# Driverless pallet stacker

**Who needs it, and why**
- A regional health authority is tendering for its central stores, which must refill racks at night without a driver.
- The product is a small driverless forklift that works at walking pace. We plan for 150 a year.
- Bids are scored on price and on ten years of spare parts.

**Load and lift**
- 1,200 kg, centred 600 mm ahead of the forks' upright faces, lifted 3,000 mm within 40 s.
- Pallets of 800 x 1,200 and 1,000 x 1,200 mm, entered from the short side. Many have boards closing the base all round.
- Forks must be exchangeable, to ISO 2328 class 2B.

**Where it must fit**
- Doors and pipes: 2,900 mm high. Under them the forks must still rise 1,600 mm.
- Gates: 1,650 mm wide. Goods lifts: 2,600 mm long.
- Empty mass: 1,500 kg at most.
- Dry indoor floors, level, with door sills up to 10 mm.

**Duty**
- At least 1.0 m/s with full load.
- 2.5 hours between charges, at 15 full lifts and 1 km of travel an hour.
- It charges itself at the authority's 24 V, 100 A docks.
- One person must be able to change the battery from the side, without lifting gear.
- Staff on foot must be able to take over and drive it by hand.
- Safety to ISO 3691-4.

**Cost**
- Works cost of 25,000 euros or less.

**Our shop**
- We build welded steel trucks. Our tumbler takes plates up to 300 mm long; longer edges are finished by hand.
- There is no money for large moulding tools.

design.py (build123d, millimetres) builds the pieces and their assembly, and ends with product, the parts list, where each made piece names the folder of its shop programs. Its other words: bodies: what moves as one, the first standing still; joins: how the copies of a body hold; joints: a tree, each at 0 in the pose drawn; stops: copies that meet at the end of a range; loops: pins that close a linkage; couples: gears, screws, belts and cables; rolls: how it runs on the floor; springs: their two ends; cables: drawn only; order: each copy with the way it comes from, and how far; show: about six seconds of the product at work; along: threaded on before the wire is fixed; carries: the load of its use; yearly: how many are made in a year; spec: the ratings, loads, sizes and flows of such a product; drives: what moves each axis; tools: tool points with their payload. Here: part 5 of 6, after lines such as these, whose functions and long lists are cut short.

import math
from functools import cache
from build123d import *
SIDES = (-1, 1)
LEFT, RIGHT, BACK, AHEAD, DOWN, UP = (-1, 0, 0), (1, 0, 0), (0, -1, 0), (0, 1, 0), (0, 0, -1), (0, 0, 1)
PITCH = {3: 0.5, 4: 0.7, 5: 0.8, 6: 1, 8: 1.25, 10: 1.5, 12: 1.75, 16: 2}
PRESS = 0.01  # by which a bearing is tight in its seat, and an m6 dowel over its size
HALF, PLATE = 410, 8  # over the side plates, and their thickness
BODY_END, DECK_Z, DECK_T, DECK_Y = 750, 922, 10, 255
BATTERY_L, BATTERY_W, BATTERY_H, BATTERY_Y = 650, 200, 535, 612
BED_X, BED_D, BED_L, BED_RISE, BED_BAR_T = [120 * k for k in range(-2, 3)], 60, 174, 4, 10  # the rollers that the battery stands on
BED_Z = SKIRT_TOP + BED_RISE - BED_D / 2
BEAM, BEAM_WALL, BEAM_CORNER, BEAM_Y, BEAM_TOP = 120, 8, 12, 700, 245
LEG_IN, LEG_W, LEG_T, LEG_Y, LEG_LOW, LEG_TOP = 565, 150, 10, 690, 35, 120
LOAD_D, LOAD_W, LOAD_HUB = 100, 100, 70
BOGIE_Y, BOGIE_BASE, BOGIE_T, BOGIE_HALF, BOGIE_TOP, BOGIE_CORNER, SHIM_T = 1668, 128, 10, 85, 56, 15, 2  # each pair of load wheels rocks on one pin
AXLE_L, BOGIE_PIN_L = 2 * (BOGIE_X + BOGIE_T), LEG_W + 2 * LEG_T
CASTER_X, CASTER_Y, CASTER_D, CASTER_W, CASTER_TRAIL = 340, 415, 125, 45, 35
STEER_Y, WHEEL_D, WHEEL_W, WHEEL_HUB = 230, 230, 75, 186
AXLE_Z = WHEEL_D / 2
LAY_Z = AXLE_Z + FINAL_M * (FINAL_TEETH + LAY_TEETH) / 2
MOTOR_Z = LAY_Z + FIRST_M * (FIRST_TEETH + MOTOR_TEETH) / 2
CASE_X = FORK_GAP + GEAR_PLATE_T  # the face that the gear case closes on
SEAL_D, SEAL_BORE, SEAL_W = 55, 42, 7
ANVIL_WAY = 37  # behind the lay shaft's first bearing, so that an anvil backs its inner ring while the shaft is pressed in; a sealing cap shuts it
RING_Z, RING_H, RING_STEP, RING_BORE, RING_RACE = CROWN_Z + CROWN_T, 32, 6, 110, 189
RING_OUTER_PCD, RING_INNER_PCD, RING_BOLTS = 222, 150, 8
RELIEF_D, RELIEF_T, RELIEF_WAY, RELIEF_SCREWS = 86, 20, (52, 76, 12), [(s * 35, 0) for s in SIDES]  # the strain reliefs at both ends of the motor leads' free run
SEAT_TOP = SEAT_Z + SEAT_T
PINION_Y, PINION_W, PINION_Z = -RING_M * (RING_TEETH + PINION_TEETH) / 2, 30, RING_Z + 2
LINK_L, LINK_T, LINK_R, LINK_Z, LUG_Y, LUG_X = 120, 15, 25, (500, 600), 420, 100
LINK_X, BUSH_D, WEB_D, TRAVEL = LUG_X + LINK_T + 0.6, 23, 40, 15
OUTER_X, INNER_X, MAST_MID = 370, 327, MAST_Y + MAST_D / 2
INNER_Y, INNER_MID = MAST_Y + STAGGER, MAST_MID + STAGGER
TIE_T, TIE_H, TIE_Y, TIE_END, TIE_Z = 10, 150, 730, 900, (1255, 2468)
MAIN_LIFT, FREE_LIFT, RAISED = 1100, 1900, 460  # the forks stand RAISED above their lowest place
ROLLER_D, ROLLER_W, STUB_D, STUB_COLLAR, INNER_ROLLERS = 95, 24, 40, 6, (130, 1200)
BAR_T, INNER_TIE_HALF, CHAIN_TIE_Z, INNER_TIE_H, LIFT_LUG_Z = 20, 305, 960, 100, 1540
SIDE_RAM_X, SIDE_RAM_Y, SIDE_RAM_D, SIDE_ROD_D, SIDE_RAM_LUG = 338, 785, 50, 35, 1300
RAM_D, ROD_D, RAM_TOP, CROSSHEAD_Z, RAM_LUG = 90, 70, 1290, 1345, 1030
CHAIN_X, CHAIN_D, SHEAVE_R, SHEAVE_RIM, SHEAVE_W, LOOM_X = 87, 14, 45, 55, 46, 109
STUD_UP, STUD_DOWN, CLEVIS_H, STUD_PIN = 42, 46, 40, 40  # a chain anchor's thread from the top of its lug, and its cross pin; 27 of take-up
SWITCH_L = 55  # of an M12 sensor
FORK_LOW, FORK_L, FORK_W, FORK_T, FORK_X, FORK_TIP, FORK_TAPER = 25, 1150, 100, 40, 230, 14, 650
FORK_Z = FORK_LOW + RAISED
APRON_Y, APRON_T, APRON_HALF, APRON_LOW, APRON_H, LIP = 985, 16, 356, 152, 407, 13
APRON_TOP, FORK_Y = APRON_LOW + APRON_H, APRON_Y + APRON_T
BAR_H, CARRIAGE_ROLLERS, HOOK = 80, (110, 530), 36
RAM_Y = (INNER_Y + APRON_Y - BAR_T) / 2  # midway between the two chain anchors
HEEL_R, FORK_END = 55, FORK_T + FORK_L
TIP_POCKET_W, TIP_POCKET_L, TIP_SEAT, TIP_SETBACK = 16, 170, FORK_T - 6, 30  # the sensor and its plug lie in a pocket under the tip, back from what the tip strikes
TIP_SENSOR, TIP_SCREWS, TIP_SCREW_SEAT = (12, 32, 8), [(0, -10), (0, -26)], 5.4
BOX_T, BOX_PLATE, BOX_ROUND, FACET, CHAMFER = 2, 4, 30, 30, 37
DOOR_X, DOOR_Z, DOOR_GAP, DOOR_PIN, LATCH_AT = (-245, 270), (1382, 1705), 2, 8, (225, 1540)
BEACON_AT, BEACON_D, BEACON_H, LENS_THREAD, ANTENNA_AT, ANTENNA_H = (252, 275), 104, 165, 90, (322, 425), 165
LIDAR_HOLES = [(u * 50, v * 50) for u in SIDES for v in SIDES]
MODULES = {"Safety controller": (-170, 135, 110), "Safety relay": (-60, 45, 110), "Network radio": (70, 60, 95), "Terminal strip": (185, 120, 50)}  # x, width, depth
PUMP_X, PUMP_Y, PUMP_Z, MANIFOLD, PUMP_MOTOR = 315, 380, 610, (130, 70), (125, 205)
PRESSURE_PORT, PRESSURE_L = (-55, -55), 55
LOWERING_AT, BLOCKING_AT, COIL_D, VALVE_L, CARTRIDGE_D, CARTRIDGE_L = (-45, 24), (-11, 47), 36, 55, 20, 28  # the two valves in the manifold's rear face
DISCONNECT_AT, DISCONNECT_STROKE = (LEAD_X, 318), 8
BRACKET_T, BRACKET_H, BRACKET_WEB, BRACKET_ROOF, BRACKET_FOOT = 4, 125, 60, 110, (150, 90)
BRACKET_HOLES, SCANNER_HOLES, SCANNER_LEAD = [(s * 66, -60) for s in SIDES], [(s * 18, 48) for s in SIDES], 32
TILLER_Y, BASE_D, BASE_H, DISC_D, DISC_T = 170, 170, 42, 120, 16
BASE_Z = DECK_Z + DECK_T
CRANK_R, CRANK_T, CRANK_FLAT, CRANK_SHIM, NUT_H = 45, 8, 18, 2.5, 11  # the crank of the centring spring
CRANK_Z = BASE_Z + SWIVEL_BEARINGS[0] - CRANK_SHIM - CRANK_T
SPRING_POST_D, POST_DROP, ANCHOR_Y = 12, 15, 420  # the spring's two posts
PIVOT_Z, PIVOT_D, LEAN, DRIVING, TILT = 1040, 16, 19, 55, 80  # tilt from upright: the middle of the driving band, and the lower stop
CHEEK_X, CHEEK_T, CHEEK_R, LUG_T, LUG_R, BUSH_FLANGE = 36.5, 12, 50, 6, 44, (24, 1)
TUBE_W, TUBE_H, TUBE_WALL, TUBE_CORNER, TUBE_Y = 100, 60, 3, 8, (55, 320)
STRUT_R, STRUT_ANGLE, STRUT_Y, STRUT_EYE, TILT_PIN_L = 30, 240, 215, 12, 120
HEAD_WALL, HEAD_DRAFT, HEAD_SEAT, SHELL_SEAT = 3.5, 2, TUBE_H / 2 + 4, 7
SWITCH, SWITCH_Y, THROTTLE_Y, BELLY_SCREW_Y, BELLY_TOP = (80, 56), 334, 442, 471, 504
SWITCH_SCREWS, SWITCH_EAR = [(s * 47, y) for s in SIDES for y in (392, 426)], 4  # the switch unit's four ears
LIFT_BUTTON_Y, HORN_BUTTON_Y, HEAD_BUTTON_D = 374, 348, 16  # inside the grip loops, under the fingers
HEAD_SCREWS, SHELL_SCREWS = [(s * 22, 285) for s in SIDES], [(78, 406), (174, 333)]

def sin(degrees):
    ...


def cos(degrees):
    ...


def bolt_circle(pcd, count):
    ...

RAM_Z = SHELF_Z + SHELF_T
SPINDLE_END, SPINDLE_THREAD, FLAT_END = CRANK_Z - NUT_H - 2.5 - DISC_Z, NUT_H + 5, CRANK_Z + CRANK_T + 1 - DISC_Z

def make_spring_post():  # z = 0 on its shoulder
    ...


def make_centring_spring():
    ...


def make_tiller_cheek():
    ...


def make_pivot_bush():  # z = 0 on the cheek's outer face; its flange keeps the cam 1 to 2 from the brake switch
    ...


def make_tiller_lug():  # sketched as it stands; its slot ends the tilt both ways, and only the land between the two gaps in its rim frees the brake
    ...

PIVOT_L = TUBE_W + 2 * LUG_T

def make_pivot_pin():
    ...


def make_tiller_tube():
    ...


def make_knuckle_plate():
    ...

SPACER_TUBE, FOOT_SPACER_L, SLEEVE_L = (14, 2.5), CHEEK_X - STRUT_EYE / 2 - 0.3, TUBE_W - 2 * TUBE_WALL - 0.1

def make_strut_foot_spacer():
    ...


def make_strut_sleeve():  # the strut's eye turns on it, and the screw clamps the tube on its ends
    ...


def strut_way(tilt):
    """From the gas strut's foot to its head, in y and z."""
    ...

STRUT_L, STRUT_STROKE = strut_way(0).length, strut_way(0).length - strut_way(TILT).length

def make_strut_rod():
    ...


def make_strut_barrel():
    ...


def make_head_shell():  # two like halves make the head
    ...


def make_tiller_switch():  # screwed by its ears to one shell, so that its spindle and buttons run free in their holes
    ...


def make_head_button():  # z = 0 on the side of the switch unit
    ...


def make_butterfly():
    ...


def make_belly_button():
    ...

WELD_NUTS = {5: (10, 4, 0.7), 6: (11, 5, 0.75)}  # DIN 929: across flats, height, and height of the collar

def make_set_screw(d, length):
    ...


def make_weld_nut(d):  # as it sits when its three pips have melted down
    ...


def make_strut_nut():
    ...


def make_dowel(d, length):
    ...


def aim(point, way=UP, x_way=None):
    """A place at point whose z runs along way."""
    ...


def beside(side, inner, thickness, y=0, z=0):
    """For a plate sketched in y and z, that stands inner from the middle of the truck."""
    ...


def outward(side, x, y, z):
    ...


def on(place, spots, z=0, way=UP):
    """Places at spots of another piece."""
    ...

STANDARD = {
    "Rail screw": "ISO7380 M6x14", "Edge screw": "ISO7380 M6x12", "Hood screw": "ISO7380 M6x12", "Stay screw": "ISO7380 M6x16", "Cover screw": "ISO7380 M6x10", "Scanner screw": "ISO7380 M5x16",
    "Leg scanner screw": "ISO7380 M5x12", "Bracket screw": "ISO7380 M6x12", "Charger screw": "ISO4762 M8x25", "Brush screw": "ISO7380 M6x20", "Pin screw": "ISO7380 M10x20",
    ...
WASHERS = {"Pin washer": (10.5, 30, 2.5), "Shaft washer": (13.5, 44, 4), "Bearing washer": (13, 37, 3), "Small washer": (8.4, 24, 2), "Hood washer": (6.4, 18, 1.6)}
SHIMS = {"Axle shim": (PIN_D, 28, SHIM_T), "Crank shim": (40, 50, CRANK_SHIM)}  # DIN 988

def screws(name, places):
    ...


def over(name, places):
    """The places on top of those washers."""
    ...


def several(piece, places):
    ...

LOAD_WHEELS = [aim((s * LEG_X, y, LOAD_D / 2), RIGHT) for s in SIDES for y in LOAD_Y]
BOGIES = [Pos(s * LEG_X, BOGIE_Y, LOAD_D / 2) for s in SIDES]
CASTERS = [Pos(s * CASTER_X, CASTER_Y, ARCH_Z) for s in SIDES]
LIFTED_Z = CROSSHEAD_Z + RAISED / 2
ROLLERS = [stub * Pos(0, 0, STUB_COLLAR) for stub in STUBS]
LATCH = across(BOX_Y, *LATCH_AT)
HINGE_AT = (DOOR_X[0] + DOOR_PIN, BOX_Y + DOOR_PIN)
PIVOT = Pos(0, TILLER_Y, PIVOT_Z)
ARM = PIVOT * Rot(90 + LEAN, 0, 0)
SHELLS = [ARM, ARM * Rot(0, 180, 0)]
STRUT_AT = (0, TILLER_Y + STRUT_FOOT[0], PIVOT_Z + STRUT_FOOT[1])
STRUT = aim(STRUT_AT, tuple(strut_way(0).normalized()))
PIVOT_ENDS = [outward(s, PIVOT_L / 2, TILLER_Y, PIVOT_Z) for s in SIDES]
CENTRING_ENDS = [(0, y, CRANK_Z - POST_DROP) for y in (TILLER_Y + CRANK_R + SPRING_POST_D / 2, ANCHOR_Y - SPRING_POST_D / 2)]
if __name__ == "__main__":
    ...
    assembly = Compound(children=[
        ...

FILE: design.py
        *several(make_spring_post(), [aim((0, y, CRANK_Z), DOWN) for y in (TILLER_Y + CRANK_R, ANCHOR_Y)]),  # Spring post
        aim(CENTRING_ENDS[0], AHEAD) * make_centring_spring(),  # Centring spring-1
        *several(make_tiller_cheek(), [beside(s, CHEEK_X, CHEEK_T, TILLER_Y, PIVOT_Z) for s in SIDES]),  # Tiller cheek
        *several(make_pivot_bush(), [outward(s, CHEEK_X + CHEEK_T, TILLER_Y, PIVOT_Z) for s in SIDES]),  # Pivot bush
        *several(make_tiller_lug(), [beside(s, TUBE_W / 2, LUG_T, TILLER_Y, PIVOT_Z) for s in SIDES]),  # Tiller lug
        ARM * make_tiller_tube(),  # Tiller tube-1
        ARM * make_knuckle_plate(),  # Knuckle plate-1
        PIVOT * aim((-PIVOT_L / 2, 0, 0), RIGHT) * make_pivot_pin(),  # Pivot pin-1
        *screws("Pivot screw", over("Small washer", PIVOT_ENDS)),  # Pivot screw
        STRUT * aim((-TILT_PIN_L / 2, 0, 0), RIGHT) * make_dowel(8 + PRESS, TILT_PIN_L),  # Tilt dowel-1
        STRUT * make_strut_rod(),  # Strut rod-1
        STRUT * make_strut_barrel(),  # Strut barrel-1
        *several(make_strut_foot_spacer(), [STRUT * outward(s, STRUT_EYE / 2 + 0.15, 0, 0) for s in SIDES]),  # Strut foot spacer
        ARM * aim((-SLEEVE_L / 2, STRUT_Y, 0), RIGHT) * make_strut_sleeve(),  # Strut sleeve-1
        *screws("Strut screw", [ARM * outward(1, TUBE_W / 2, STRUT_Y, 0)]),  # Strut screw
        ARM * outward(-1, TUBE_W / 2, STRUT_Y, 0) * make_strut_nut(),  # Strut nut-1
        *several(make_weld_nut(5), [spot for shell in SHELLS for spot in on(shell, HEAD_SCREWS, TUBE_H / 2 - TUBE_WALL, DOWN)]),  # Tube nut
        *several(make_head_shell(), SHELLS),  # Head shell
        *screws("Head screw", [spot for shell in SHELLS for spot in on(shell, HEAD_SCREWS, HEAD_SEAT)]),  # Head screw
        *screws("Shell screw", [spot for shell in SHELLS for spot in on(shell, SHELL_SCREWS, SHELL_SEAT)]),  # Shell screw
        ARM * make_tiller_switch(),  # Tiller switch-1
        *screws("Switch screw", on(ARM, SWITCH_SCREWS, SWITCH[1] / 2 - SWITCH_EAR, DOWN)),  # Switch screw

        *several(make_butterfly(), [ARM * outward(s, 66, THROTTLE_Y, 0) for s in SIDES]),  # Butterfly
        ARM * outward(1, SWITCH[0] / 2, LIFT_BUTTON_Y, 0) * make_head_button(),  # Lift button-1
        ARM * outward(-1, SWITCH[0] / 2, LIFT_BUTTON_Y, 0) * make_head_button(),  # Lower button-1
        *several(make_head_button(), [ARM * outward(s, SWITCH[0] / 2, HORN_BUTTON_Y, 0) for s in SIDES]),  # Horn button
        ARM * make_belly_button(),  # Belly button-1
        ARM * aim((0, BELLY_SCREW_Y, -11 - 16), DOWN) * make_set_screw(4, 16),  # Belly screw-1
    ])


# The product

S235, S355, DC01, C45, CRMO = "mild steel S235", "structural steel S355", "steel DC01", "steel C45", "alloy steel 42CrMo4"
BLACK, ORANGE, ZINC = "black paint", "#f0842c paint", "zinc steel"
MADE = {
    (S235, BLACK): "Skirt, Floor, Caster seat, Bulkhead, Front wall, Left side, Right side, Deck, Leg back, Left leg back, Leg sole, Toe plate, Leg strap, Middle tie, "
                   "Top tie, Mesh clip, Mast stay, Limit flag, Wire tab, Scanner bracket, Charger foot, Charger arm, Charger end, Post plate, Post tube, Post cap, Hoop, "
                   "Hoop foot, Lidar table, Lidar roof, Guard post, Tiller cheek, Tiller lug, Tiller tube, Knuckle plate, Bed bar, Battery stop, Centring lug, Sensor tab, "
                   "Guard ledge, Guard bow, Guard rail, Guard upright, Guard tab, Scanner guard, Relief bracket, Socket shelf",
    (S355, BLACK): "Cross beam, Leg side, Toe cheek, Link lug, Spring arm, Spring gusset, Mast channel, Ram shelf, Inner sill, Chain tie, Inner tie, Lift lug, Anchor lug, "
                   "Lug gusset, Carriage stop, Roller stub, Carriage side, Carriage bar, Apron, Bogie plate, Tiller spindle",
    (S355, "dark grey paint"): "Crown plate, Gear plate, Plate hanger, Far plate, Drive seat, Seat cheek, Link plate, Link web",
    (S235, ZINC): "Hood rail, Hood guide, Hood stay, Strut foot spacer, Strut sleeve, Chain keeper, Centring crank",
    (DC01, BLACK): "Bay door, Battery lid",
    (DC01, ORANGE): "Box shell, Left box end, Right box end, Door",
    (S235, ORANGE): "Box floor, Box frame, Roof bearer, Door stop",
    (C45, ZINC): "Spring guide, Sheave",
    (C45, "blackened steel"): "Load axle, Bogie pin, Link pin, Pivot pin, Wheel spacer, Wheel cap, Swivel spacer",
    (CRMO, "blackened steel"): "Wheel shaft, Lay shaft, Final gear, First gear, Steering pinion, Crosshead",
    ("spring steel", "blue paint"): "Wheel spring",
    ("spring steel", ZINC): "Centring spring",
    ("aluminium A356", "aluminium"): "Gear case",
    ("aluminium 6061-T6", "aluminium"): "Heat sink",
    ("aluminium 6061-T6", BLACK): "Tiller base, Levelling plate",
    ("aluminium 5052-H32", ORANGE): "Back panel",
    ("ABS", "#f0842c plastic"): "Hood",
    ("ABS", "black plastic"): "Bezel",
    ("PA6-GF30", "black plastic"): "Head shell",
    ("FR4", "green"): "IO board",
}


def thread(male, d, start, end, pitch=None):
    return {"male": male, "d": d, "pitch": pitch or PITCH[d], "from": list(start), "to": list(end)}


def unit(name, finish, grams, *threads, material=None):
    return {"bought": name, "finish": finish, "grams": grams, **({"threads": list(threads)} if threads else {}), **({"material": material} if material else {})}


STEM = thread(True, 22, (0, 0, 0), (0, 0, -18), 1)
TRACTION = "AC traction motor 24 V 1.5 kW 2500 rpm with pinion shaft, side terminal box, plug-in 16 Nm spring brake and two-channel safety encoder"
STEERING = "steering servo gearmotor 24 V 400 W 3000 rpm with multi-turn absolute safety encoder and 50:1 planetary reducer"
SLEWING = "four-point slewing ring, module 3, 85 outer teeth, sealed, with dowel holes"
DRIVE_WHEEL = "drive wheel 230 x 75, polyurethane 92 Shore A on an iron hub with two keyways"
LOAD_WHEEL = f"load wheel {LOAD_D} x {LOAD_W}, polyurethane on a steel hub, bored N7 for 6204"
CASTER = "swivel castor 125 x 45, polyurethane, 600 kg"
ROLLER = "combined mast roller bearing 95 x 24 with adjustable side roller"
SIDE_RAM = f"single-acting hydraulic cylinder {SIDE_ROD_D} x {MAIN_LIFT}, 160 bar, with hose-burst valve"
RAM = f"single-acting hydraulic cylinder {ROD_D} x {FREE_LIFT // 2}, 160 bar, with hose-burst valve"
POWER_PACK = "hydraulic power pack 24 V 3 kW AC, 10.5 L/min, relief set to 9.2 MPa, 8 L tank"
GAS_STRUT = "damped gas spring 8/18, 600 N, with eyes"
TILLER_SWITCH = "tiller switch unit 24 V with butterfly throttle, belly switch and hold-to-run lift, lower and horn buttons"
DISCONNECT = "push-pull battery disconnect switch 250 A with detent"
SCREEN, BEACON = "touch screen 10.4 inch 24 V 12 W", "LED beacon 24 V 5 W, green, with sounder"
NAVIGATION, HINGE, LOCK = "360 degree navigation lidar 24 V 15 W", "concealed weld-on pivot hinge", "quarter-turn swing handle lock with key barrel, held shut by its folded handle"
BRUSH_PLATE = "charging collector unit 24 V 100 A, two poles"
BED_ROLLER = f"steel conveyor roller {BED_D} x {BED_L} on ball bearings, 160 kg, spindle tapped M8"
BOUGHT = {
    "Safety edge": unit("safety bumper edge 24 V, 44 x 22, on its carrier", "black rubber", 1300),
    "Lead grommet": unit("rubber grommet for a 40 hole, EPDM", "black rubber", 22), "Floor grommet": unit("open rubber grommet for a 70 hole, NBR", "black rubber", 18),
    "Lidar grommet": unit("slit two-lead push-in rubber grommet for a 24 hole, EPDM", "black rubber", 5), "Hoop grommet": unit("slit rubber grommet for a 22 hole, EPDM", "black rubber", 5),
    "Post grommet": unit("oblong rubber grommet for a 24 x 80 slot, EPDM", "black rubber", 11), "Charger grommet": unit("open rubber grommet for a 50 hole in 8 plate, EPDM", "black rubber", 12),
    "Skirt grommet": unit("rubber grommet for a 12 hole in 8 plate, EPDM", "black rubber", 1.6),
    "Mesh guard": unit("welded wire mesh 102 x 11 x 3", BLACK, 4100, material=S235),
    "Bed roller": unit(BED_ROLLER, ZINC, 720), "Bed spindle": unit(BED_ROLLER, "steel", 200, thread(False, 8, (0, 0, 0), (0, 0, 20)), thread(False, 8, (0, 0, BED_L), (0, 0, BED_L - 20))),
    "Scanner": unit("safety laser scanner 24 V 4 W, 270 degrees", "#2a2230 plastic", 450, *[thread(False, 5, (x, -BRACKET_T, z), (x, -BRACKET_T - 12, z)) for x, z in SCANNER_HOLES]),
    "Brush plate": unit(BRUSH_PLATE, "black plastic", 380), "Charging contact": unit(BRUSH_PLATE, "copper", 260),
    "Load wheel": unit(LOAD_WHEEL, "steel", 1930, material=S235), "Load tyre": unit(LOAD_WHEEL, "#b8571e rubber", 480),
    "Caster plate": unit(CASTER, ZINC, 1100), "Caster fork": unit(CASTER, "dark grey paint", 1500), "Caster wheel": unit(CASTER, "#3a3234 rubber", 1500),
    "Wheel hub": unit(DRIVE_WHEEL, "dark grey paint", 7200), "Drive tyre": unit(DRIVE_WHEEL, "#d9a21b rubber", 1250),
    "Wheel key": unit("parallel key DIN 6885 A 10x8x63", "steel", 38), "Final key": unit("parallel key DIN 6885 A 10x8x28", "steel", 16),
    "Lay key": unit("parallel key DIN 6885 A 8x7x18", "steel", 7), "Pinion key": unit("parallel key DIN 6885 A 6x6x25", "steel", 7),
    "Shaft seal": unit("radial shaft seal 42x55x7 NBR", "black rubber", 15), "Sealing cap": unit(f"gearbox end cap seal {ANVIL_WAY}x{SEAL_W} NBR", "black rubber", 9),
    "Outer ring 6204": {"bought": "BEARING 6204"}, "Inner ring 6204": {"bought": "BEARING 6204"},
    **{f"{ring} ring {number}": unit(f"{kind} {number[:4]}-2RS", "steel", round(grams * share))
       for number, kind, grams in (("6206", "ball bearing", 200), ("6207", "ball bearing", 290), ("3206", "double-row ball bearing", 290), ("6008", "ball bearing", 190),
                                   ("6008 sensor", "ball bearing with angle sensor,", 200))
       for ring, share in (("Outer", 0.7), ("Inner", 0.3))},
    "Traction stator": unit(TRACTION, "dark grey paint", 8000), "Traction rotor": unit(TRACTION, "steel", 4200),
    "Traction brake": unit(TRACTION, ZINC, 2600), "Traction encoder": unit(TRACTION, "black plastic", 120),
    "Strain relief": unit(f"split cable entry plate {RELIEF_D} mm with strain-relief inserts, EN 62444, polyamide", "black plastic", 110),
    "Toothed ring": unit(SLEWING, "steel", 4900), "Fixed ring": unit(SLEWING, "steel", 4500, *[thread(False, 10, (u, v, RING_H + RING_STEP), (u, v, RING_STEP)) for u, v in bolt_circle(RING_INNER_PCD, RING_BOLTS)]),
    "Steering reducer": unit(STEERING, "aluminium", 3600), "Steering servo": unit(STEERING, "black paint", 1900),
    "Steering shaft": unit(STEERING, "steel", 300, thread(False, 8, (0, 0, 0.5), (0, 0, 20))),
    "Proximity switch": unit("flush inductive proximity switch M12, 24 V, 4 mm range", "brass", 30, thread(True, 12, (0, 0, 0), (0, 0, SWITCH_L), 1)),
    "Pallet sensor": unit("photoelectric sensor M12, 24 V, with background suppression", "brass", 30, thread(True, 12, (0, 0, 0), (0, 0, SWITCH_L), 1)),
    "Bogie bush": unit("wrapped plain bush 20x23x10", "bronze", 8, material="phosphor bronze"),
    "Link bush": unit("wrapped plain bush 20x23x15", "bronze", 12, material="phosphor bronze"), "Pivot bush": unit("flanged wrapped bush 16x18x12", "bronze", 8, material="phosphor bronze"),
    "Side ram": unit(SIDE_RAM, BLACK, 6500, *[thread(False, 10, (u * 10, TIE_Y + TIE_T - SIDE_RAM_Y, SIDE_RAM_LUG - BEAM_TOP), (u * 10, TIE_Y + TIE_T - SIDE_RAM_Y + 20, SIDE_RAM_LUG - BEAM_TOP)) for u in SIDES]),
    "Side plunger": unit(SIDE_RAM, "chrome", 7500, thread(False, 10, (0, 0, LIFT_LUG_Z - BEAM_TOP + BAR_T - 0.5), (0, 0, LIFT_LUG_Z - BEAM_TOP + BAR_T - 25))),
    "Free lift ram": unit(RAM, BLACK, 20000, thread(False, 10, (0, INNER_Y - RAM_Y, RAM_LUG - RAM_Z), (0, INNER_Y - RAM_Y + 18, RAM_LUG - RAM_Z))),
    "Free lift plunger": unit(RAM, "chrome", 18000, thread(False, 10, (0, 0, CROSSHEAD_Z - RAM_Z - 10), (0, 0, CROSSHEAD_Z - RAM_Z - 35))),
    "Roller hub": unit(ROLLER, "steel", 300), "Mast roller": unit(ROLLER, "steel", 750),
    "Chain anchor": unit("leaf chain anchor M16 for BL534", "blackened steel", 250, thread(True, 16, (0, 0, STUD_UP), (0, 0, -STUD_DOWN))),
    "Anchor pin": unit("spring pin ISO 8752 4x28", "blackened steel", 1.8, material="spring steel"),
    "Sheave clip": {**unit("circlip DIN 472 62x2", "blackened steel", 12, material="spring steel"), "flexible": True},
    "Loom clamp": unit("single-bolt cable clamp for 8 mm, polyamide", "black plastic", 15), "Hose clamp": unit("single-bolt hose clamp for 16 mm, polyamide", "black plastic", 15),
    "Junction box": unit("M12 sensor junction box 24 V", "#4a3a38 plastic", 260), "Wire encoder": unit("draw-wire encoder 24 V, 5 m, CANopen", "#1f5fa8 plastic", 900),
    "Fork": unit(f"forged fork ISO 2328 class 2B, {FORK_W} x {FORK_T} x {FORK_L}, with sensor pocket and lead groove", "dark grey paint", 48800,
                 thread(False, 16, (-APRON_T / 2, APRON_TOP + HOOK, 0), (-APRON_T / 2, APRON_TOP, 0)),
                 *[thread(False, 3, *[(FORK_END - TIP_SETBACK + y, z, x) for z in (TIP_SEAT, FORK_T)]) for x, y in TIP_SCREWS], material=CRMO),
    "Lock pin": unit("fork lock pin M16", ZINC, 130, thread(True, 16, (0, 0, 0), (0, 0, -HOOK))),
    "Tip sensor": unit("flat photoelectric sensor 32 x 12 x 8, 24 V, narrow beam, with M8 plug on a pigtail", "black plastic", 20),
    **{name: unit(f"hexagon weld nut DIN 929 M{d}", "steel", grams, thread(False, d, (0, 0, -WELD_NUTS[d][2]), (0, 0, WELD_NUTS[d][1])), material=S235)
       for name, d, grams in (("Floor nut", 6, 3), ("Tube nut", 5, 2))},
    "Hinge pin": unit(HINGE, ORANGE, 32, material=S235), "Hinge leaf": unit(HINGE, ORANGE, 28, material=S235),
    "Screen case": unit(SCREEN, "dark grey plastic", 1400), "Screen glass": unit(SCREEN, "#dfeaff plastic", 300),
    "Latch body": unit(LOCK, "chrome", 110, STEM), "Latch handle": unit(LOCK, "chrome", 80, thread(False, 5, (0, 0, -BOX_T - BAR_T - 3.8), (0, 0, 10 - BOX_T - BAR_T))),
    "Latch cam": unit("ramped cam 56 mm for a quarter-turn lock", ZINC, 45, material=S235),
    "Reset button": unit("push button 22 mm 24 V, blue", "#6f7fa8 plastic", 35, STEM), "Start button": unit("push button 22 mm 24 V, green", "#3f8a35 plastic", 35, STEM),
    "Halt button": unit("push button 22 mm 24 V, red", "#c8402c plastic", 35, STEM), "Mode button": unit("push button 22 mm 24 V, grey", "#8f8488 plastic", 35, STEM),
    "Warning lamp": unit("pilot lamp with buzzer 22 mm 24 V 1 W", "#ecd2ae plastic", 35, STEM), "Power lamp": unit("pilot lamp 22 mm 24 V 0.5 W, white", "white plastic", 25, STEM),
    "Key switch": unit("key switch 22 mm 24 V 10 A", "chrome", 70, STEM), "Stop button": unit("emergency stop button 22 mm 24 V, two break contacts", "#d0281e plastic", 60, STEM),
    "Stop collar": unit("emergency stop legend ring 60 mm", "#f2b632 plastic", 5), "Ring nut": unit("panel ring nut M22x1", "black plastic", 4, thread(False, 22, (0, 0, 0), (0, 0, 6), 1)),
    "Beacon base": unit(BEACON, "black plastic", 260, STEM, thread(False, LENS_THREAD, (0, 0, 42), (0, 0, 28), 2)),
    "Beacon lens": unit(BEACON, "#2ee88a plastic", 120, thread(True, LENS_THREAD, (0, 0, 42), (0, 0, 30), 2)), "Antenna": unit("whip antenna 2.4 and 5 GHz", "black rubber", 45, STEM),
    "Din rail": unit("DIN rail EN 60715 35 x 7.5", ZINC, 190, material=S235),
    "Safety controller": unit("safety controller 24 V 8 W with speed and angle monitoring", "#f2c200 plastic", 650), "Safety relay": unit("two-channel safety relay 24 V 6 A, four contacts", "#f2c200 plastic", 240),
    "Network radio": unit("Ethernet switch with WLAN client 24 V 6 W", "#39557a plastic", 420), "Terminal strip": unit("fused terminal blocks 24 V 10 A", "grey plastic", 260),
    "Computer": unit("fanless navigation computer 24 V 35 W", "aluminium", 1900), "Converter": unit("isolated DC converter 24 V to 24 V 200 W", "aluminium", 600),
    "Lidar": unit(NAVIGATION, "black paint", 2200, *[thread(False, 5, (u, v, 0), (u, v, 12)) for u, v in LIDAR_HOLES]), "Lidar head": unit(NAVIGATION, "#a8284c plastic", 250),
    "Motor driver": unit("AC motor controller 24 V 250 A, CAN, with logic supply, separate coil supply, and brake and valve outputs", "#22324a plastic", 1700),
    "Steering driver": unit("servo driver 24 V 60 A peak with input fuse, CAN", "black paint", 650),
    "Contactor": unit("contactor 24 V 250 A, 450 A intermittent, with mirror contact", "black plastic", 750), "Signal box": unit("plug-in terminal box 24 V, 48 ways", "grey plastic", 380),
    "Fuse": unit("fuse block 32 V with minus bar: 250 A main, 125 A charging and 15 A control fuses", "#a03028 plastic", 320),
    "Pump manifold": unit(POWER_PACK, "aluminium", 6500, thread(False, 10, (*PRESSURE_PORT, MANIFOLD[1]), (*PRESSURE_PORT, MANIFOLD[1] - 12), 1),
                          thread(False, CARTRIDGE_D, *[(BLOCKING_AT[0], y - MANIFOLD[0] / 2, BLOCKING_AT[1]) for y in (0, CARTRIDGE_L + 2)], 1.5)),
    "Blocking valve": unit("normally closed 2/2 solenoid poppet cartridge M20x1.5, 24 V 20 W, 30 L/min, 25 MPa", "black paint", 320,
                           thread(True, CARTRIDGE_D, (0, 0, 0), (0, 0, -CARTRIDGE_L), 1.5)),
    "Pressure sensor": unit("pressure transmitter 24 V, 16 MPa, M10x1", "stainless steel", 70, thread(True, 10, (0, 0, 0), (0, 0, -9), 1)),
    "Oil tank": unit(POWER_PACK, "white plastic", 7600), "Pump motor": unit(POWER_PACK, "black paint", 15000),
    "Battery": unit("lead-acid traction battery 24 V 210 Ah", "dark grey paint", 195000),
    "Battery socket": unit("keyed two-pole battery connector 24 V 250 A for 50 mm2, EN 1175, truck half with pins", "#b02820 plastic", 190),
    "Battery plug": unit("keyed two-pole battery connector 24 V 250 A for 50 mm2, EN 1175, battery half with sleeves", "#b02820 plastic", 220),
    "Disconnect": unit(DISCONNECT, "black plastic", 600, thread(True, 22, (0, 0, 10), (0, 0, -DECK_T), 1)),
    "Disconnect plunger": unit(DISCONNECT, "chrome", 24, thread(True, 8, (0, 0, 32), (0, 0, 18))),
    "Disconnect knob": unit("mushroom knob 56 mm with M8 insert", "#c8284c plastic", 35, thread(False, 8, (0, 0, 18), (0, 0, 34))),
    "Spindle nut": unit("self-locking shaft nut GUK M40x1.5", "steel", 100, thread(False, 40, (0, 0, 0), (0, 0, NUT_H), 1.5)),
    "Spring post": unit("grooved spring anchor post M8", "blackened steel", 22, thread(True, 8, (0, 0, 0), (0, 0, -CRANK_T))),
    "Stop dowel": unit("hardened dowel pin DIN 6325 10 m6 x 32", "steel", 20, material="tool steel"), "Tilt dowel": unit(f"hardened dowel pin DIN 6325 8 m6 x {TILT_PIN_L}", "steel", 47, material="tool steel"),
    "Strut rod": unit(GAS_STRUT, "chrome", 65), "Strut barrel": unit(GAS_STRUT, BLACK, 150),
    "Tiller switch": unit(TILLER_SWITCH, "black plastic", 260), "Butterfly": unit(TILLER_SWITCH, "#e8c050 plastic", 30),
    **{name: unit(TILLER_SWITCH, "black plastic", 8) for name in ("Lift button", "Lower button", "Horn button")},
    "Belly button": unit("belly button cap for tiller switch", "#e8345c plastic", 90, thread(False, 4, (0, BELLY_SCREW_Y, -34), (0, BELLY_SCREW_Y, -11))),
    **{name: {"bought": f"large washer {bore} x {outside} x {thick}", "finish": ZINC, "material": S235} for name, (bore, outside, thick) in WASHERS.items()},
    **{name: {"bought": f"shim ring DIN 988 {bore}x{outside}x{thick}", "finish": "steel", "material": C45} for name, (bore, outside, thick) in SHIMS.items()},
    **{name: {"bought": standard} for name, standard in STANDARD.items()},
}
PIECES = {name: {"folder": name.lower().replace(" ", "_"), "material": material, "finish": finish} for (material, finish), names in MADE.items() for name in names.split(", ")}
PIECES["Tiller spindle"]["threads"] = [thread(True, 40, (0, 0, SPINDLE_END), (0, 0, SPINDLE_END + SPINDLE_THREAD), 1.5)]


def n(name, first, last=None):
    """Copies 1 to first of a piece, or first to last."""
    return [f"{name}-{k}" for k in (range(first, last + 1) if last else range(1, first + 1))]


def one(*names):
    return [f"{name}-1" for name in names]


def rings(number, k):
    return [f"Outer ring {number}-{k}", f"Inner ring {number}-{k}"]


BODIES = {
    "frame": one("Skirt"),
    "upper link": n("Link plate", 3, 4) + n("Link bush", 5, 8) + ["Link web-2"],
    "lower link": n("Link plate", 2) + n("Link bush", 4) + ["Link web-1"],
    "seat": one("Drive seat", "Fixed ring", "Steering reducer", "Steering servo", "Proximity switch", "Switch nut") + n("Seat cheek", 2) + n("Seat screw", 8) + n("Servo screw", 4)
            + n("Spring guide", 2) + n("Guide screw", 2) + n("Shaft washer", 2, 3) + n("Shaft bolt", 2, 3) + ["Link pin-1", "Link pin-3"]
            + [f"{name}-{k}" for name in ("Pin washer", "Pin screw") for k in (5, 6, 9, 10)] + n("Ring dowel", 3, 4),
    "pinion": one("Steering shaft", "Pinion key", "Steering pinion", "Small washer", "Pinion screw"),
    "wheel fork": one("Crown plate", "Gear plate", "Far plate", "Gear case", "Shaft seal", "Sealing cap", "Outer ring 6206", "Outer ring 6207", "Toothed ring", "Traction stator",
                      "Traction brake", "Traction encoder") + n("Outer ring 6204", 9, 10) + n("Case dowel", 2) + n("Case screw", 7) + n("Motor screw", 4) + n("Ring screw", 8)
                  + n("Plate hanger", 2) + n("Far dowel", 2) + n("Far screw", 4) + n("Ring dowel", 2) + one("Strain relief") + n("Relief screw", 2),
    "drive wheel": one("Wheel hub", "Drive tyre", "Wheel shaft", "Wheel spacer", "Wheel cap", "Wheel bolt", "Inner ring 6206", "Inner ring 6207", "Final gear",
                       "Shaft washer", "Shaft bolt") + n("Wheel key", 2) + n("Final key", 2),
    "lay shaft": one("Lay shaft", "Lay key", "First gear") + n("Inner ring 6204", 9, 10),
    "rotor": one("Traction rotor"),
    **{f"bogie {k}": [copy for name, each in (("Bogie plate", 2), ("Bogie bush", 2), ("Load axle", 2), ("Axle screw", 4), ("Axle shim", 4), ("Inner ring 6204", 4))
                      for copy in n(name, each * (k - 1) + 1, each * k)] for k in (1, 2)},
    **{f"bed roller {k}": [f"Bed roller-{k}"] for k in range(1, len(BED_X) + 1)},
    **{f"load wheel {k}": [f"Load wheel-{k}", f"Load tyre-{k}"] + n("Outer ring 6204", 2 * k - 1, 2 * k) for k in range(1, 5)},
    **{f"caster {k}": [f"Caster fork-{k}"] for k in (1, 2)},
    **{f"caster wheel {k}": [f"Caster wheel-{k}"] for k in (1, 2)},
    "inner mast": n("Mast channel", 3, 4) + one("Ram shelf", "Inner sill", "Limit flag", "Chain tie", "Inner tie", "Lift lug", "Free lift ram", "Lug screw") + n("Anchor lug", 2)
                  + n("Roller stub", 4) + n("Roller hub", 4) + n("Side plunger", 2) + n("Pin washer", 13, 14) + n("Plunger screw", 2) + n("Chain anchor", 2)
                  + n("Anchor nut", 2) + n("Anchor nut", 5, 6) + n("Loom clamp", 3, 4) + n("Clamp screw", 3, 4) + ["Hose clamp-1", "Clamp screw-5"]
                  + n("Anchor pin", 2) + n("Lug gusset", 2) + n("Carriage stop", 2) + n("Stop screw", 4),
    "crosshead": one("Free lift plunger", "Crosshead", "Chain keeper", "Crosshead screw") + n("Inner ring 3206", 2) + n("Bearing washer", 2) + n("Shaft bolt", 4, 5),
    **{f"sheave {k}": [f"Sheave-{k}", f"Outer ring 3206-{k}", f"Sheave clip-{k}"] for k in (1, 2)},
    "carriage": one("Apron", "Wire tab") + n("Carriage side", 2) + n("Carriage bar", 2) + n("Anchor lug", 3, 4) + n("Roller stub", 5, 8) + n("Roller hub", 5, 8) + n("Fork", 2)
                + n("Lock pin", 2) + n("Fork stop", 2) + n("Tip sensor", 2) + n("Tip screw", 4) + n("Chain anchor", 3, 4) + n("Anchor nut", 3, 4) + n("Anchor nut", 7, 8)
                + n("Anchor pin", 3, 4) + n("Junction box", 3, 4) + n("Junction screw", 5, 8) + one("Sensor tab", "Pallet sensor") + ["Switch nut-5"],
    **{f"roller {k}": [f"Mast roller-{k}"] for k in range(1, 9)},
    "tiller foot": one("Tiller spindle", "Spindle nut", "Tilt dowel", "Inner ring 6008", "Inner ring 6008 sensor") + n("Tiller cheek", 2) + n("Pivot bush", 2) + n("Strut foot spacer", 2)
                   + one("Swivel spacer", "Crank shim", "Centring crank", "Spring post") + ["Stop dowel-3", "Proximity switch-4", "Switch nut-4"],
    "tiller": one("Tiller tube", "Pivot pin", "Strut screw", "Strut nut", "Tiller switch", "Belly button") + n("Tiller lug", 2) + n("Small washer", 2, 3) + n("Pivot screw", 2)
              + one("Strut sleeve", "Belly screw") + n("Tube nut", 4) + n("Head shell", 2) + n("Head screw", 4) + n("Shell screw", 4) + n("Butterfly", 2)
              + one("Knuckle plate", "Lift button", "Lower button") + n("Horn button", 2) + n("Switch screw", 4),
    "strut rod": one("Strut rod"),
    "strut barrel": one("Strut barrel"),
    "door": one("Door", "Bezel", "Screen case", "Screen glass", "Latch body") + n("Hinge leaf", 2) + n("Screen screw", 4) + ["Ring nut-14"],
    "disconnect knob": one("Disconnect plunger", "Disconnect knob"),
    "latch": one("Latch handle", "Latch cam", "Cam washer", "Cam screw"),
}


def joined(how, piece, others):
    return [[other, piece, how] for other in others]


def leg_pieces(k):
    return n("Leg side", 2 * k - 1, 2 * k) + n("Toe cheek", 2 * k - 1, 2 * k) + [("Left leg back-1", "Leg back-1")[k - 1], f"Leg sole-{k}", f"Toe plate-{k}"]


def leg_welds(k):
    inner, outer, inner_cheek, outer_cheek, *between = leg_pieces(k)
    return (joined("weld", inner, between + [inner_cheek, "Cross beam-1", f"Leg strap-{k}"]) + joined("weld", outer, between + [outer_cheek])
            + joined("weld", "Cross beam-1", [f"Leg strap-{k}"]))


# Welds are MAG fillets; the box is TIG welded and ground flush, and the weld nuts are projection welded
# The wrapped bushes, the seal and the sealing cap come oversize for their H7 holes, and are drawn at the size of the hole
JOINS = [
    *joined("weld", "Skirt-1", one("Floor", "Cross beam") + n("Caster seat", 2)),
    *joined("weld", "Floor-1", one("Bulkhead", "Front wall", "Left side", "Right side", "Battery stop") + n("Caster seat", 2) + n("Bed bar", 2)),
    *joined("weld", "Bulkhead-1", one("Left side", "Right side", "Deck", "Centring lug", "Socket shelf") + n("Link lug", 2) + n("Spring arm", 2) + n("Spring gusset", 2)),
    ["Relief bracket-1", "Deck-1", "weld"],
    *[join for k, side in ((1, "Left side-1"), (2, "Right side-1")) for join in (
        *joined("weld", side, one("Front wall", "Deck", "Guard ledge")), *leg_welds(k), [f"Spring gusset-{k}", f"Spring arm-{k}", "weld"],
        *joined("weld", f"Mast channel-{k}", one("Cross beam", "Middle tie", "Top tie") + [f"Mast stay-{k}", f"Mesh clip-{k}", f"Mesh clip-{k + 2}"]),
        *joined("weld", f"Mast stay-{k}", one("Front wall", "Cross beam")),
        *joined("weld", f"Mast channel-{k + 2}", one("Ram shelf", "Inner sill", "Chain tie", "Inner tie", "Lift lug") + [f"Roller stub-{k}", f"Roller stub-{k + 2}"]),
        *joined("weld", f"Lug gusset-{k}", ["Lift lug-1", f"Mast channel-{k + 2}"]),
        *joined("weld", f"Carriage side-{k}", n("Carriage bar", 2) + [f"Roller stub-{k + 4}", f"Roller stub-{k + 6}"]),
        *joined("weld", f"Post tube-{k}", [f"Post plate-{k}", f"Post cap-{k}"]), [f"Post cap-{k}", f"Post plate-{k}", "weld"],
        *joined("weld", f"Link web-{k}", n("Link plate", 2 * k - 1, 2 * k)))],
    *joined("weld", "Inner sill-1", one("Ram shelf", "Limit flag")), *joined("weld", "Chain tie-1", n("Anchor lug", 2)),
    *joined("weld", "Carriage bar-1", one("Apron") + n("Anchor lug", 3, 4)), *joined("weld", "Carriage bar-2", one("Apron", "Wire tab")),
    ["Guard ledge-1", "Front wall-1", "weld"], ["Sensor tab-1", "Apron-1", "weld"], *joined("weld", "Guard bow-1", one("Guard rail", "Guard upright") + n("Guard tab", 6)),
    ["Guard upright-1", "Guard rail-1", "weld"], *joined("weld", "Mesh guard-1", one("Guard bow", "Guard rail", "Guard upright")),
    *joined("weld", "Crown plate-1", one("Gear plate") + n("Plate hanger", 2)), *joined("weld", "Drive seat-1", n("Seat cheek", 2)),
    *joined("weld", "Charger arm-1", one("Charger foot", "Charger end")),
    *joined("weld", "Box shell-1", one("Left box end", "Right box end", "Box floor", "Box frame", "Door stop") + n("Hinge pin", 2) + n("Roof bearer", 2)),
    *joined("weld", "Box floor-1", one("Left box end", "Right box end", "Box frame") + n("Floor nut", 6)),
    *joined("weld", "Box frame-1", one("Left box end", "Right box end") + n("Roof bearer", 2)),
    *joined("weld", "Door-1", n("Hinge leaf", 2)), *joined("weld", "Hoop-1", one("Lidar table") + n("Hoop foot", 2)),
    *joined("weld", "Tiller spindle-1", n("Tiller cheek", 2)), *joined("weld", "Tiller tube-1", one("Knuckle plate") + n("Tiller lug", 2) + n("Tube nut", 4)),
    *[[f"Outer ring 6204-{k}", f"Load wheel-{(k + 1) // 2}", "press"] for k in range(1, 9)],
    *[[f"Link bush-{k + 1}", f"Link plate-{k // 4 * 2 + k % 2 + 1}", "press"] for k in range(8)],
    *[[f"Roller hub-{k}", f"Roller stub-{k}", "press"] for k in range(1, 9)],
    *[[f"{a}-{k}", f"{b}-{k}", "press"] for a, b in (("Bogie bush", "Bogie plate"), ("Anchor pin", "Chain anchor")) for k in range(1, 5)],
    *[[f"{a}-{k}", f"{b}-{k}", "press"] for a, b in (("Outer ring 3206", "Sheave"), ("Pivot bush", "Tiller cheek"), ("Far dowel", "Plate hanger")) for k in (1, 2)],
    *joined("press", "Crown plate-1", n("Ring dowel", 2)), *joined("press", "Drive seat-1", n("Ring dowel", 3, 4)), *[[f"Sheave clip-{k}", f"Sheave-{k}", "snap"] for k in (1, 2)],
    *joined("press", "Wheel shaft-1", one("Inner ring 6206", "Inner ring 6207")),
    *joined("press", "Gear plate-1", one("Shaft seal", "Sealing cap", "Outer ring 6207") + ["Outer ring 6204-9"] + n("Case dowel", 2)), ["Outer ring 6206-1", "Far plate-1", "press"],
    *joined("press", "Lay shaft-1", one("First gear") + n("Inner ring 6204", 9, 10)),
    *joined("press", "Tiller base-1", one("Outer ring 6008", "Outer ring 6008 sensor") + n("Stop dowel", 2)), ["Stop dowel-3", "Tiller spindle-1", "press"],
    *joined("press", "Tilt dowel-1", n("Tiller cheek", 2)), *joined("press", "Back panel-1", n("Board standoff", 4)),
    *joined("snap", "Bulkhead-1", n("Lead grommet", 2)), *joined("snap", "Floor-1", n("Floor grommet", 2)), ["Lidar grommet-1", "Lidar table-1", "press"],
    *joined("snap", "Din rail-1", one(*MODULES)), *joined("press", "Tiller spindle-1", one("Inner ring 6008", "Inner ring 6008 sensor")),
    ["Battery plug-1", "Battery socket-1", "press"],
]


def hinge(name, on_body, moves, at, axis, **more):
    return {"name": name, "type": "hinge", "on": on_body, "moves": moves, "at": list(at), "axis": list(axis), **more}


def slide(name, on_body, moves, at, axis, low, high, **more):
    return {"name": name, "type": "slide", "on": on_body, "moves": moves, "at": list(at), "axis": list(axis), "range": [low, high], **more}


SWING = math.degrees(math.asin(TRAVEL / LINK_L))
DOOR_OPEN = 2 * math.degrees(math.atan((DOOR_PIN + DOOR_GAP) / DOOR_PIN))
BOGIE_TIP = Vector(BOGIE_HALF - BOGIE_CORNER, BOGIE_TOP - BOGIE_CORNER)
ROCK = math.degrees(math.asin((LEG_TOP - PLATE - LOAD_D / 2 - BOGIE_CORNER) / BOGIE_TIP.length) - math.atan2(BOGIE_TIP.Y, BOGIE_TIP.X))
JOINTS = [
    hinge("suspension", "frame", "upper link", (0, LUG_Y, LINK_Z[1]), LEFT, range=[-SWING, SWING]),
    hinge("seat pin", "upper link", "seat", (0, LUG_Y - LINK_L, LINK_Z[1]), LEFT, range=[-SWING, SWING]),
    hinge("lower link", "frame", "lower link", (0, LUG_Y, LINK_Z[0]), LEFT, range=[-SWING, SWING]),
    hinge("steering", "seat", "wheel fork", (0, STEER_Y, RING_Z + RING_H / 2), UP, range=[-90, 90]),
    hinge("steering pinion", "seat", "pinion", (0, STEER_Y + PINION_Y, SEAT_TOP), UP),
    hinge("traction", "wheel fork", "drive wheel", (0, STEER_Y, AXLE_Z), LEFT),
    hinge("lay shaft", "wheel fork", "lay shaft", (CASE_X, STEER_Y, LAY_Z), LEFT),
    hinge("traction rotor", "wheel fork", "rotor", (0, STEER_Y, MOTOR_Z), LEFT),
    # on a level floor a bogie lies level; it rocks where a sill lifts its leg
    *[hinge(f"bogie {k}", "frame", f"bogie {k}", place.position, LEFT, range=[-ROCK, ROCK], holds_by="load") for k, place in enumerate(BOGIES, 1)],
    *[hinge(f"load wheel {k}", f"bogie {(k + 1) // 2}", f"load wheel {k}", place.position, LEFT) for k, place in enumerate(LOAD_WHEELS, 1)],
    *[hinge(f"bed roller {k}", "frame", f"bed roller {k}", (x, BATTERY_Y, BED_Z), AHEAD) for k, x in enumerate(BED_X, 1)],
    *[hinge(f"caster swivel {k}", "frame", f"caster {k}", place.position - Vector(0, 0, 22), UP) for k, place in enumerate(CASTERS, 1)],
    *[hinge(f"caster wheel {k}", f"caster {k}", f"caster wheel {k}", (s * CASTER_X, CASTER_Y + CASTER_TRAIL, CASTER_D / 2), LEFT) for k, s in enumerate(SIDES, 1)],
    slide("mast lift", "frame", "inner mast", (0, MAST_MID, LIFT_LUG_Z), UP, 0, MAIN_LIFT),
    slide("free lift", "inner mast", "crosshead", (0, RAM_Y, LIFTED_Z), UP, -RAISED / 2, (FREE_LIFT - RAISED) / 2),
    slide("forks", "inner mast", "carriage", (0, INNER_MID, FORK_Z + APRON_LOW), UP, -RAISED, FREE_LIFT - RAISED),
    *[hinge(f"sheave {k}", "crosshead", f"sheave {k}", (s * CHAIN_X, RAM_Y, LIFTED_Z), LEFT) for k, s in enumerate(SIDES, 1)],
    *[hinge(f"roller {k}", "inner mast" if k < 5 else "carriage", f"roller {k}", (place * Pos(0, 0, ROLLER_W / 2)).position, LEFT) for k, place in enumerate(ROLLERS, 1)],
    # the tiller steers by wire; upright it meets the box at 37 degrees, and its cam keeps the brake on until it is tilted past 40, where its head passes under the box at any lock;
    # let go, its spring centres it while the damped strut raises it
    hinge("tiller swivel", "frame", "tiller foot", (0, TILLER_Y, BASE_Z + BASE_H / 2), UP, range=[-90, 90], after={"tiller": DRIVING}),
    hinge("tiller", "tiller foot", "tiller", PIVOT.position, RIGHT, range=[0, TILT], holds_by=one("Strut rod", "Strut barrel")),
    hinge("strut foot", "tiller foot", "strut rod", STRUT_AT, RIGHT),
    slide("strut", "strut rod", "strut barrel", (STRUT * Pos(0, 0, STRUT_L - 120)).position, strut_way(0).normalized(), -STRUT_STROKE - 0.1, 0.1),
    hinge("door", "frame", "door", (*HINGE_AT, LATCH_AT[1]), DOWN, range=[0, DOOR_OPEN], after={"latch": 90, "tiller": TILT}, holds_by="hand"),
    hinge("latch", "door", "latch", LATCH.position, BACK, range=[0, 90], holds_by=one("Latch cam", "Door stop")),
    # buttons, key, throttles, belly button and the valves' poppets move inside their bought units, and have no joints here
    slide("disconnect", "frame", "disconnect knob", (*DISCONNECT_AT, BASE_Z), DOWN, 0, DISCONNECT_STROKE, holds_by=one("Disconnect", "Disconnect plunger")),
]


def put(copies, way=None, travel=None):
    return {"put": copies, **({"from": [round(v, 4) for v in way], "travel": travel} if way else {})}


def lead(copies, *moves):
    return {"put": copies, "path": [list(move) for move in moves]}


def group(name, *steps):
    return {"group": name, "steps": list(steps)}


def pair(name, travel, first=1, each=1):
    """The left copies from the left, then the right ones from the right."""
    return [put(n(name, first + k * each, first + (k + 1) * each - 1), way, travel) for k, way in enumerate((LEFT, RIGHT))]


def end_caps(washer, screw, k, way):
    return [put([f"{washer}-{k}"], way, 15), put([f"{screw}-{k}"], way, 35)]


def leg_steps(k):
    inner, outer, inner_cheek, outer_cheek, back, sole, toe = leg_pieces(k)
    out, inward = (LEFT, RIGHT) if k == 1 else (RIGHT, LEFT)
    return [group(f"leg {k}", put([inner]), put([back], out, 20), put([sole], out, 150), put([outer], out, 20), put([toe], AHEAD, 20), put([inner_cheek], inward, 20),
                  put([outer_cheek], out, 20)), put([f"@leg {k}"], out, 50)]

def bogie_steps(k):
    first, second = 2 * k - 1, 2 * k

    def plate(j):
        return group(f"bogie plate {j}", put([f"Bogie plate-{j}"]), put([f"Bogie bush-{j}"], RIGHT, 15))

    def set_screws(j):
        return [put([f"Axle screw-{2 * j - 1}"], BACK, 20), put([f"Axle screw-{2 * j}"], AHEAD, 20)]

    def wheel(j):
        return [put([f"Axle shim-{2 * j - 1}"], RIGHT, AXLE_L),
                group(f"load wheel {j}", put([f"Load wheel-{j}", f"Load tyre-{j}"]), put(rings(6204, 2 * j - 1), LEFT, 25), put(rings(6204, 2 * j), RIGHT, 25)),
                put([f"@load wheel {j}"], RIGHT, AXLE_L), put([f"Axle shim-{2 * j}"], RIGHT, 20)]

    return [group(f"bogie {k}", plate(first), put([f"@bogie plate {first}"]), put(n("Load axle", first, second), RIGHT, 20), *set_screws(first), *wheel(first), *wheel(second),
                  plate(second), put([f"@bogie plate {second}"], RIGHT, 20), *set_screws(second)),
            put([f"@bogie {k}"], DOWN, 120), put(n("Axle shim", 8 + first, 8 + second), DOWN, 60), put([f"Bogie pin-{k}"], LEFT if k == 1 else RIGHT, BOGIE_PIN_L + 10),
            *end_caps("Pin washer", "Pin screw", first, LEFT), *end_caps("Pin washer", "Pin screw", second, RIGHT)]


def pin_steps(k):
    return [put([f"Link pin-{k}"], RIGHT, 560), *end_caps("Pin washer", "Pin screw", 3 + 2 * k, LEFT), *end_caps("Pin washer", "Pin screw", 4 + 2 * k, RIGHT)]


def link_steps(k):
    bushes = [put([f"Link bush-{4 * k - 3 + j}", f"Link bush-{4 * k - 1 + j}"], way, 25) for j, way in enumerate((LEFT, RIGHT))]
    return [group(f"link {k}", put([f"Link web-{k}"]), *pair("Link plate", 20, 2 * k - 1), *bushes), put([f"@link {k}"], AHEAD, 80), *pin_steps(2 * k - 1)]


def roller_steps(first):
    return [put([f"Roller hub-{k}", f"Mast roller-{k}"], LEFT if k % 2 else RIGHT, 30) for k in range(first, first + 4)]


def anchor_steps(first):
    return [step for k in (first, first + 1) for step in (group(f"anchor {k}", put([f"Chain anchor-{k}"]), put([f"Anchor nut-{k}"], DOWN, 70)),
                                                         put([f"@anchor {k}"], UP, 55), put([f"Anchor nut-{k + 4}"], DOWN, 35), put([f"Anchor pin-{k}"], LEFT if k % 2 else RIGHT, 30))]


def stub_steps(first):
    return [put([f"Roller stub-{first + j}", f"Roller stub-{first + j + 2}"], way, 20) for j, way in enumerate((LEFT, RIGHT))]


UP_ARM, FACE_ARM = (0, -sin(LEAN), cos(LEAN)), (0, -cos(LEAN), -sin(LEAN))
BEHIND_ARM = [-v for v in FACE_ARM]
ORDER = [
    # the chassis is welded, then painted
    put(one("Skirt")), put(one("Floor"), UP, 30), put(n("Caster seat", 2) + n("Bed bar", 2), DOWN, 260), put(one("Battery stop"), UP, 30), put(one("Cross beam"), AHEAD, 80), *leg_steps(1), *leg_steps(2),
    put(n("Leg strap", 2), BACK, 70), put(one("Bulkhead"), UP, 30), put(n("Link lug", 2) + n("Spring arm", 2) + one("Centring lug"), BACK, 30), put(n("Spring gusset", 2), UP, 30),
    put(one("Socket shelf"), AHEAD, 30), put(one("Front wall"), UP, 30), put(one("Left side"), LEFT, 30), put(one("Right side"), RIGHT, 30), put(one("Deck", "Guard ledge"), UP, 30),
    put(one("Relief bracket"), DOWN, 20),
    put(n("Mast channel", 2), AHEAD, 30), put(n("Mast stay", 2), UP, 700), put(one("Middle tie", "Top tie"), BACK, 100), *pair("Mesh clip", 120), *pair("Mesh clip", 120, 3),
    # grommets, wheels and the rear guards
    put(n("Lead grommet", 2), BACK, 25), put(n("Floor grommet", 2), UP, 25), put(one("Skirt grommet"), RIGHT, 25), put(one("Charger grommet"), LEFT, 25),
    put(one("Safety edge"), BACK, 230), put(n("Edge screw", 6) + n("Skirt screw", 3), BACK, 20),
    group("scanner 1", put(one("Scanner guard")), put(one("Scanner"), BACK, 120), put(n("Scanner screw", 2), AHEAD, 25)), put(["@scanner 1"], BACK, 40), put(n("Guard screw", 4), BACK, 120),
    *bogie_steps(1), *bogie_steps(2),
    *[put([f"Bed spindle-{k}", f"Bed roller-{k}"], DOWN, 280) for k in range(1, 6)], put(n("Bed screw", 5), BACK, 25), put(n("Bed screw", 6, 10), AHEAD, 25),
    *[put([f"Caster plate-{k}", f"Caster fork-{k}", f"Caster wheel-{k}"], DOWN, 150) for k in (1, 2)], put(n("Caster bolt", 8), DOWN, 25),
    # the drive unit is built on the bench, and the chassis is lowered over it
    group("drive unit",
          put(one("Crown plate")), put(one("Gear plate") + n("Plate hanger", 2), DOWN, 30), put(n("Far dowel", 2), LEFT, 25), put(n("Ring dowel", 2), UP, 20),
          group("wheel shaft", put(one("Wheel shaft")), put(one("Wheel key"), UP, 15), put(["Wheel key-2"], DOWN, 15)), put(["@wheel shaft"], RIGHT, 140),
          put(one("Shaft seal"), RIGHT, 70), put(rings(6207, 1), RIGHT, 60), put(rings(6204, 9), RIGHT, 25), put(one("Final key"), UP, 15), put(["Final key-2"], DOWN, 15),
          put(one("Final gear"), RIGHT, 45), *end_caps("Shaft washer", "Shaft bolt", 1, RIGHT),
          group("lay shaft", put(one("Lay shaft")), put(one("Lay key"), UP, 15), put(one("First gear"), RIGHT, 45), put(rings(6204, 10), RIGHT, 20)),
          put(["@lay shaft"], RIGHT, 70), put(one("Sealing cap"), LEFT, 20),
          put(one("Traction stator", "Traction rotor", "Traction brake", "Traction encoder"), LEFT, 210), put(n("Motor screw", 4), LEFT, 30),
          put(n("Case dowel", 2), RIGHT, 25), put(one("Gear case"), RIGHT, 100), put(n("Case screw", 7), RIGHT, 40),
          put(one("Wheel hub", "Drive tyre"), LEFT, 105), put(one("Wheel spacer"), LEFT, 35), put(one("Far plate"), LEFT, 25), put(n("Far screw", 4), LEFT, 40),
          put(rings(6206, 1), LEFT, 25), *end_caps("Wheel cap", "Wheel bolt", 1, LEFT), put(one("Strain relief"), UP, 30), put(n("Relief screw", 2), UP, 40),
          put(one("Toothed ring", "Fixed ring"), UP, 30), put(n("Ring screw", 8), UP, 55),
          group("seat", put(one("Drive seat")), put(n("Seat cheek", 2) + n("Spring guide", 2), UP, 30), put(n("Guide screw", 2) + n("Ring dowel", 3, 4), DOWN, 50),
                put(one("Proximity switch"), DOWN, 30), put(one("Switch nut"), DOWN, 45)),
          put(["@seat"], UP, 60), put(n("Seat screw", 8), UP, 50),
          group("steering motor", put(one("Steering reducer", "Steering servo", "Steering shaft")), put(one("Pinion key"), BACK, 15), put(one("Steering pinion"), DOWN, 40),
                *end_caps("Small washer", "Pinion screw", 1, DOWN)),
          put(["@steering motor"], UP, 80), put(n("Servo screw", 4), UP, 30), *link_steps(1), *link_steps(2), put(n("Wheel spring", 2), UP, 220)),
    lead(["@drive unit"], (0, 0, -280), (0, 12, 0), (0, 0, -440)), *pin_steps(2), *pin_steps(4), put(n("Shaft washer", 2, 3), UP, 15), put(n("Shaft bolt", 2, 3), UP, 35),
    # the mast
    put(n("Loom clamp", 2), AHEAD, 20), put(n("Clamp screw", 2), AHEAD, 50),
    *[put([f"Side ram-{k}", f"Side plunger-{k}"], UP, 1200) for k in (1, 2)], put(n("Ram screw", 2), BACK, 30), put(n("Proximity switch", 2, 3), BACK, 65), put(n("Switch nut", 2, 3), AHEAD, 55),
    group("inner mast",
          put(one("Ram shelf")), *pair("Mast channel", 50, 3), put(one("Inner sill"), BACK, 30), put(one("Limit flag", "Chain tie", "Inner tie", "Lift lug"), BACK, 30),
          put(n("Lug gusset", 2), UP, 30), put(n("Anchor lug", 2), AHEAD, 30), *stub_steps(1), *roller_steps(1), *anchor_steps(1),
          put(one("Free lift ram", "Free lift plunger"), UP, 30), put(one("Lug screw"), BACK, 40),
          put(n("Loom clamp", 3, 4) + one("Hose clamp"), BACK, 20), put(n("Clamp screw", 3, 5), BACK, 50),
          group("carriage", put(n("Carriage side", 2)), put(n("Carriage bar", 2), AHEAD, 30), put(one("Apron"), AHEAD, 30), put(one("Wire tab"), LEFT, 30),
                put(one("Sensor tab"), DOWN, 20), put(n("Anchor lug", 3, 4), BACK, 30), *stub_steps(5), *roller_steps(5), *anchor_steps(3),
                put(n("Junction box", 3, 4), BACK, 20), put(n("Junction screw", 5, 8), BACK, 20), put(one("Pallet sensor"), BACK, 40), put(["Switch nut-5"], AHEAD, 30)),
          put(["@carriage"], UP, 2100), put(n("Carriage stop", 2), AHEAD, 20), put(n("Stop screw", 4), BACK, 50),
          group("crosshead", put(one("Crosshead")),
                *[step for k, way in ((1, LEFT), (2, RIGHT)) for step in (
                    group(f"sheave {k}", put([f"Sheave-{k}"]), put(rings(3206, k), way, 50), put([f"Sheave clip-{k}"], way, 25)), put([f"@sheave {k}"], way, 40),
                    put([f"Bearing washer-{k}"], way, 30), put([f"Shaft bolt-{k + 3}"], way, 50))]),
          put(["@crosshead"], UP, 60), put(one("Chain keeper"), UP, 40), put(one("Crosshead screw"), UP, 70)),
    put(["@inner mast"], UP, 2600), put(n("Pin washer", 13, 14), UP, 15), put(n("Plunger screw", 2), UP, 30),
    *pair("Fork", 200), put(n("Lock pin", 2), UP, 60), put(n("Fork stop", 2), AHEAD, 25), put(n("Tip sensor", 2), DOWN, 30), put(n("Tip screw", 4), DOWN, 20),
    *pair("Junction box", 30), put(one("Wire encoder"), LEFT, 30), put(n("Junction screw", 2) + n("Junction screw", 9, 10), LEFT, 20), put(n("Junction screw", 3, 4), RIGHT, 20),
    *[step for k, (out, inward) in enumerate(((LEFT, RIGHT), (RIGHT, LEFT)), 2) for step in (
        group(f"scanner {k}", put([f"Scanner bracket-{k - 1}"]), put([f"Scanner-{k}"], out, 120), put(n("Leg scanner screw", 2 * k - 3, 2 * k - 2), inward, 20)), put([f"@scanner {k}"], UP, 30))],
    put(n("Bracket screw", 4), UP, 20),
    # power electrics, hydraulics and the battery
    put(one("Heat sink"), BACK, 300), put(n("Sink screw", 4), BACK, 30), put(n("Motor driver", 2) + n("Contactor", 2) + one("Steering driver"), BACK, 480),
    lead(["Contactor-3", *one("Fuse", "Signal box")], (0, -100, 0), (0, 0, 30), (0, -380, 0)), put(n("Driver screw", 32), BACK, 20),
    put(one("Pump manifold", "Oil tank", "Pump motor"), BACK, 480), put(n("Pump screw", 4), BACK, 480), put(one("Pressure sensor"), UP, 20), put(one("Blocking valve"), BACK, 40),
    put(["Strain relief-2"], LEFT, 30), put(n("Relief screw", 3, 4), LEFT, 40),
    put(one("Disconnect", "Disconnect plunger"), DOWN, 50), put(["Ring nut-15"], UP, 45), put(one("Disconnect knob"), UP, 30),
    group("guard", put(one("Guard bow")), put(one("Guard rail"), DOWN, 20), put(one("Guard upright") + n("Guard tab", 6), AHEAD, 20), put(one("Mesh guard"), BACK, 20)),
    put(["@guard"], BACK, 30), put(n("Mesh screw", 6), BACK, 20),
    put(one("Battery socket"), UP, 60), put(n("Socket screw", 2), UP, 45), put(one("Battery"), RIGHT, 820), put(n("Battery bolt", 2), UP, 25),
    lead(one("Battery plug"), (35, 0, 0), (0, 0, 80)), put(one("Battery lid"), UP, 40), *pair("Bay door", 20), *pair("Cover screw", 20, 1, 6), *pair("Cover screw", 20, 13, 2),
    group("charger", put(one("Charger foot")), put(one("Charger arm"), LEFT, 20), put(one("Charger end"), LEFT, 20), put(one("Brush plate") + n("Charging contact", 2), LEFT, 20),
          put(n("Brush screw", 4), LEFT, 30)),
    put(["@charger"], LEFT, 30), put(n("Charger screw", 4), LEFT, 35),
    put(one("Hood rail"), UP, 80), put(n("Rail screw", 7), BACK, 20), put(n("Hood guide", 2), UP, 80), *pair("Rail screw", 20, 8),
    # the tiller
    group("tiller base", put(one("Tiller base")), put(rings("6008 sensor", 1), DOWN, 30), put(one("Swivel spacer"), UP, 85), put(rings(6008, 1), UP, 25), put(n("Stop dowel", 2), UP, 25),
          group("spindle", put(one("Tiller spindle")), put(n("Tiller cheek", 2), UP, 20), *pair("Pivot bush", 20), put(["Stop dowel-3"], AHEAD, 25), put(["Proximity switch-4"], RIGHT, 65),
                put(["Switch nut-4"], LEFT, 50)),
          put(["@spindle"], UP, 125)),
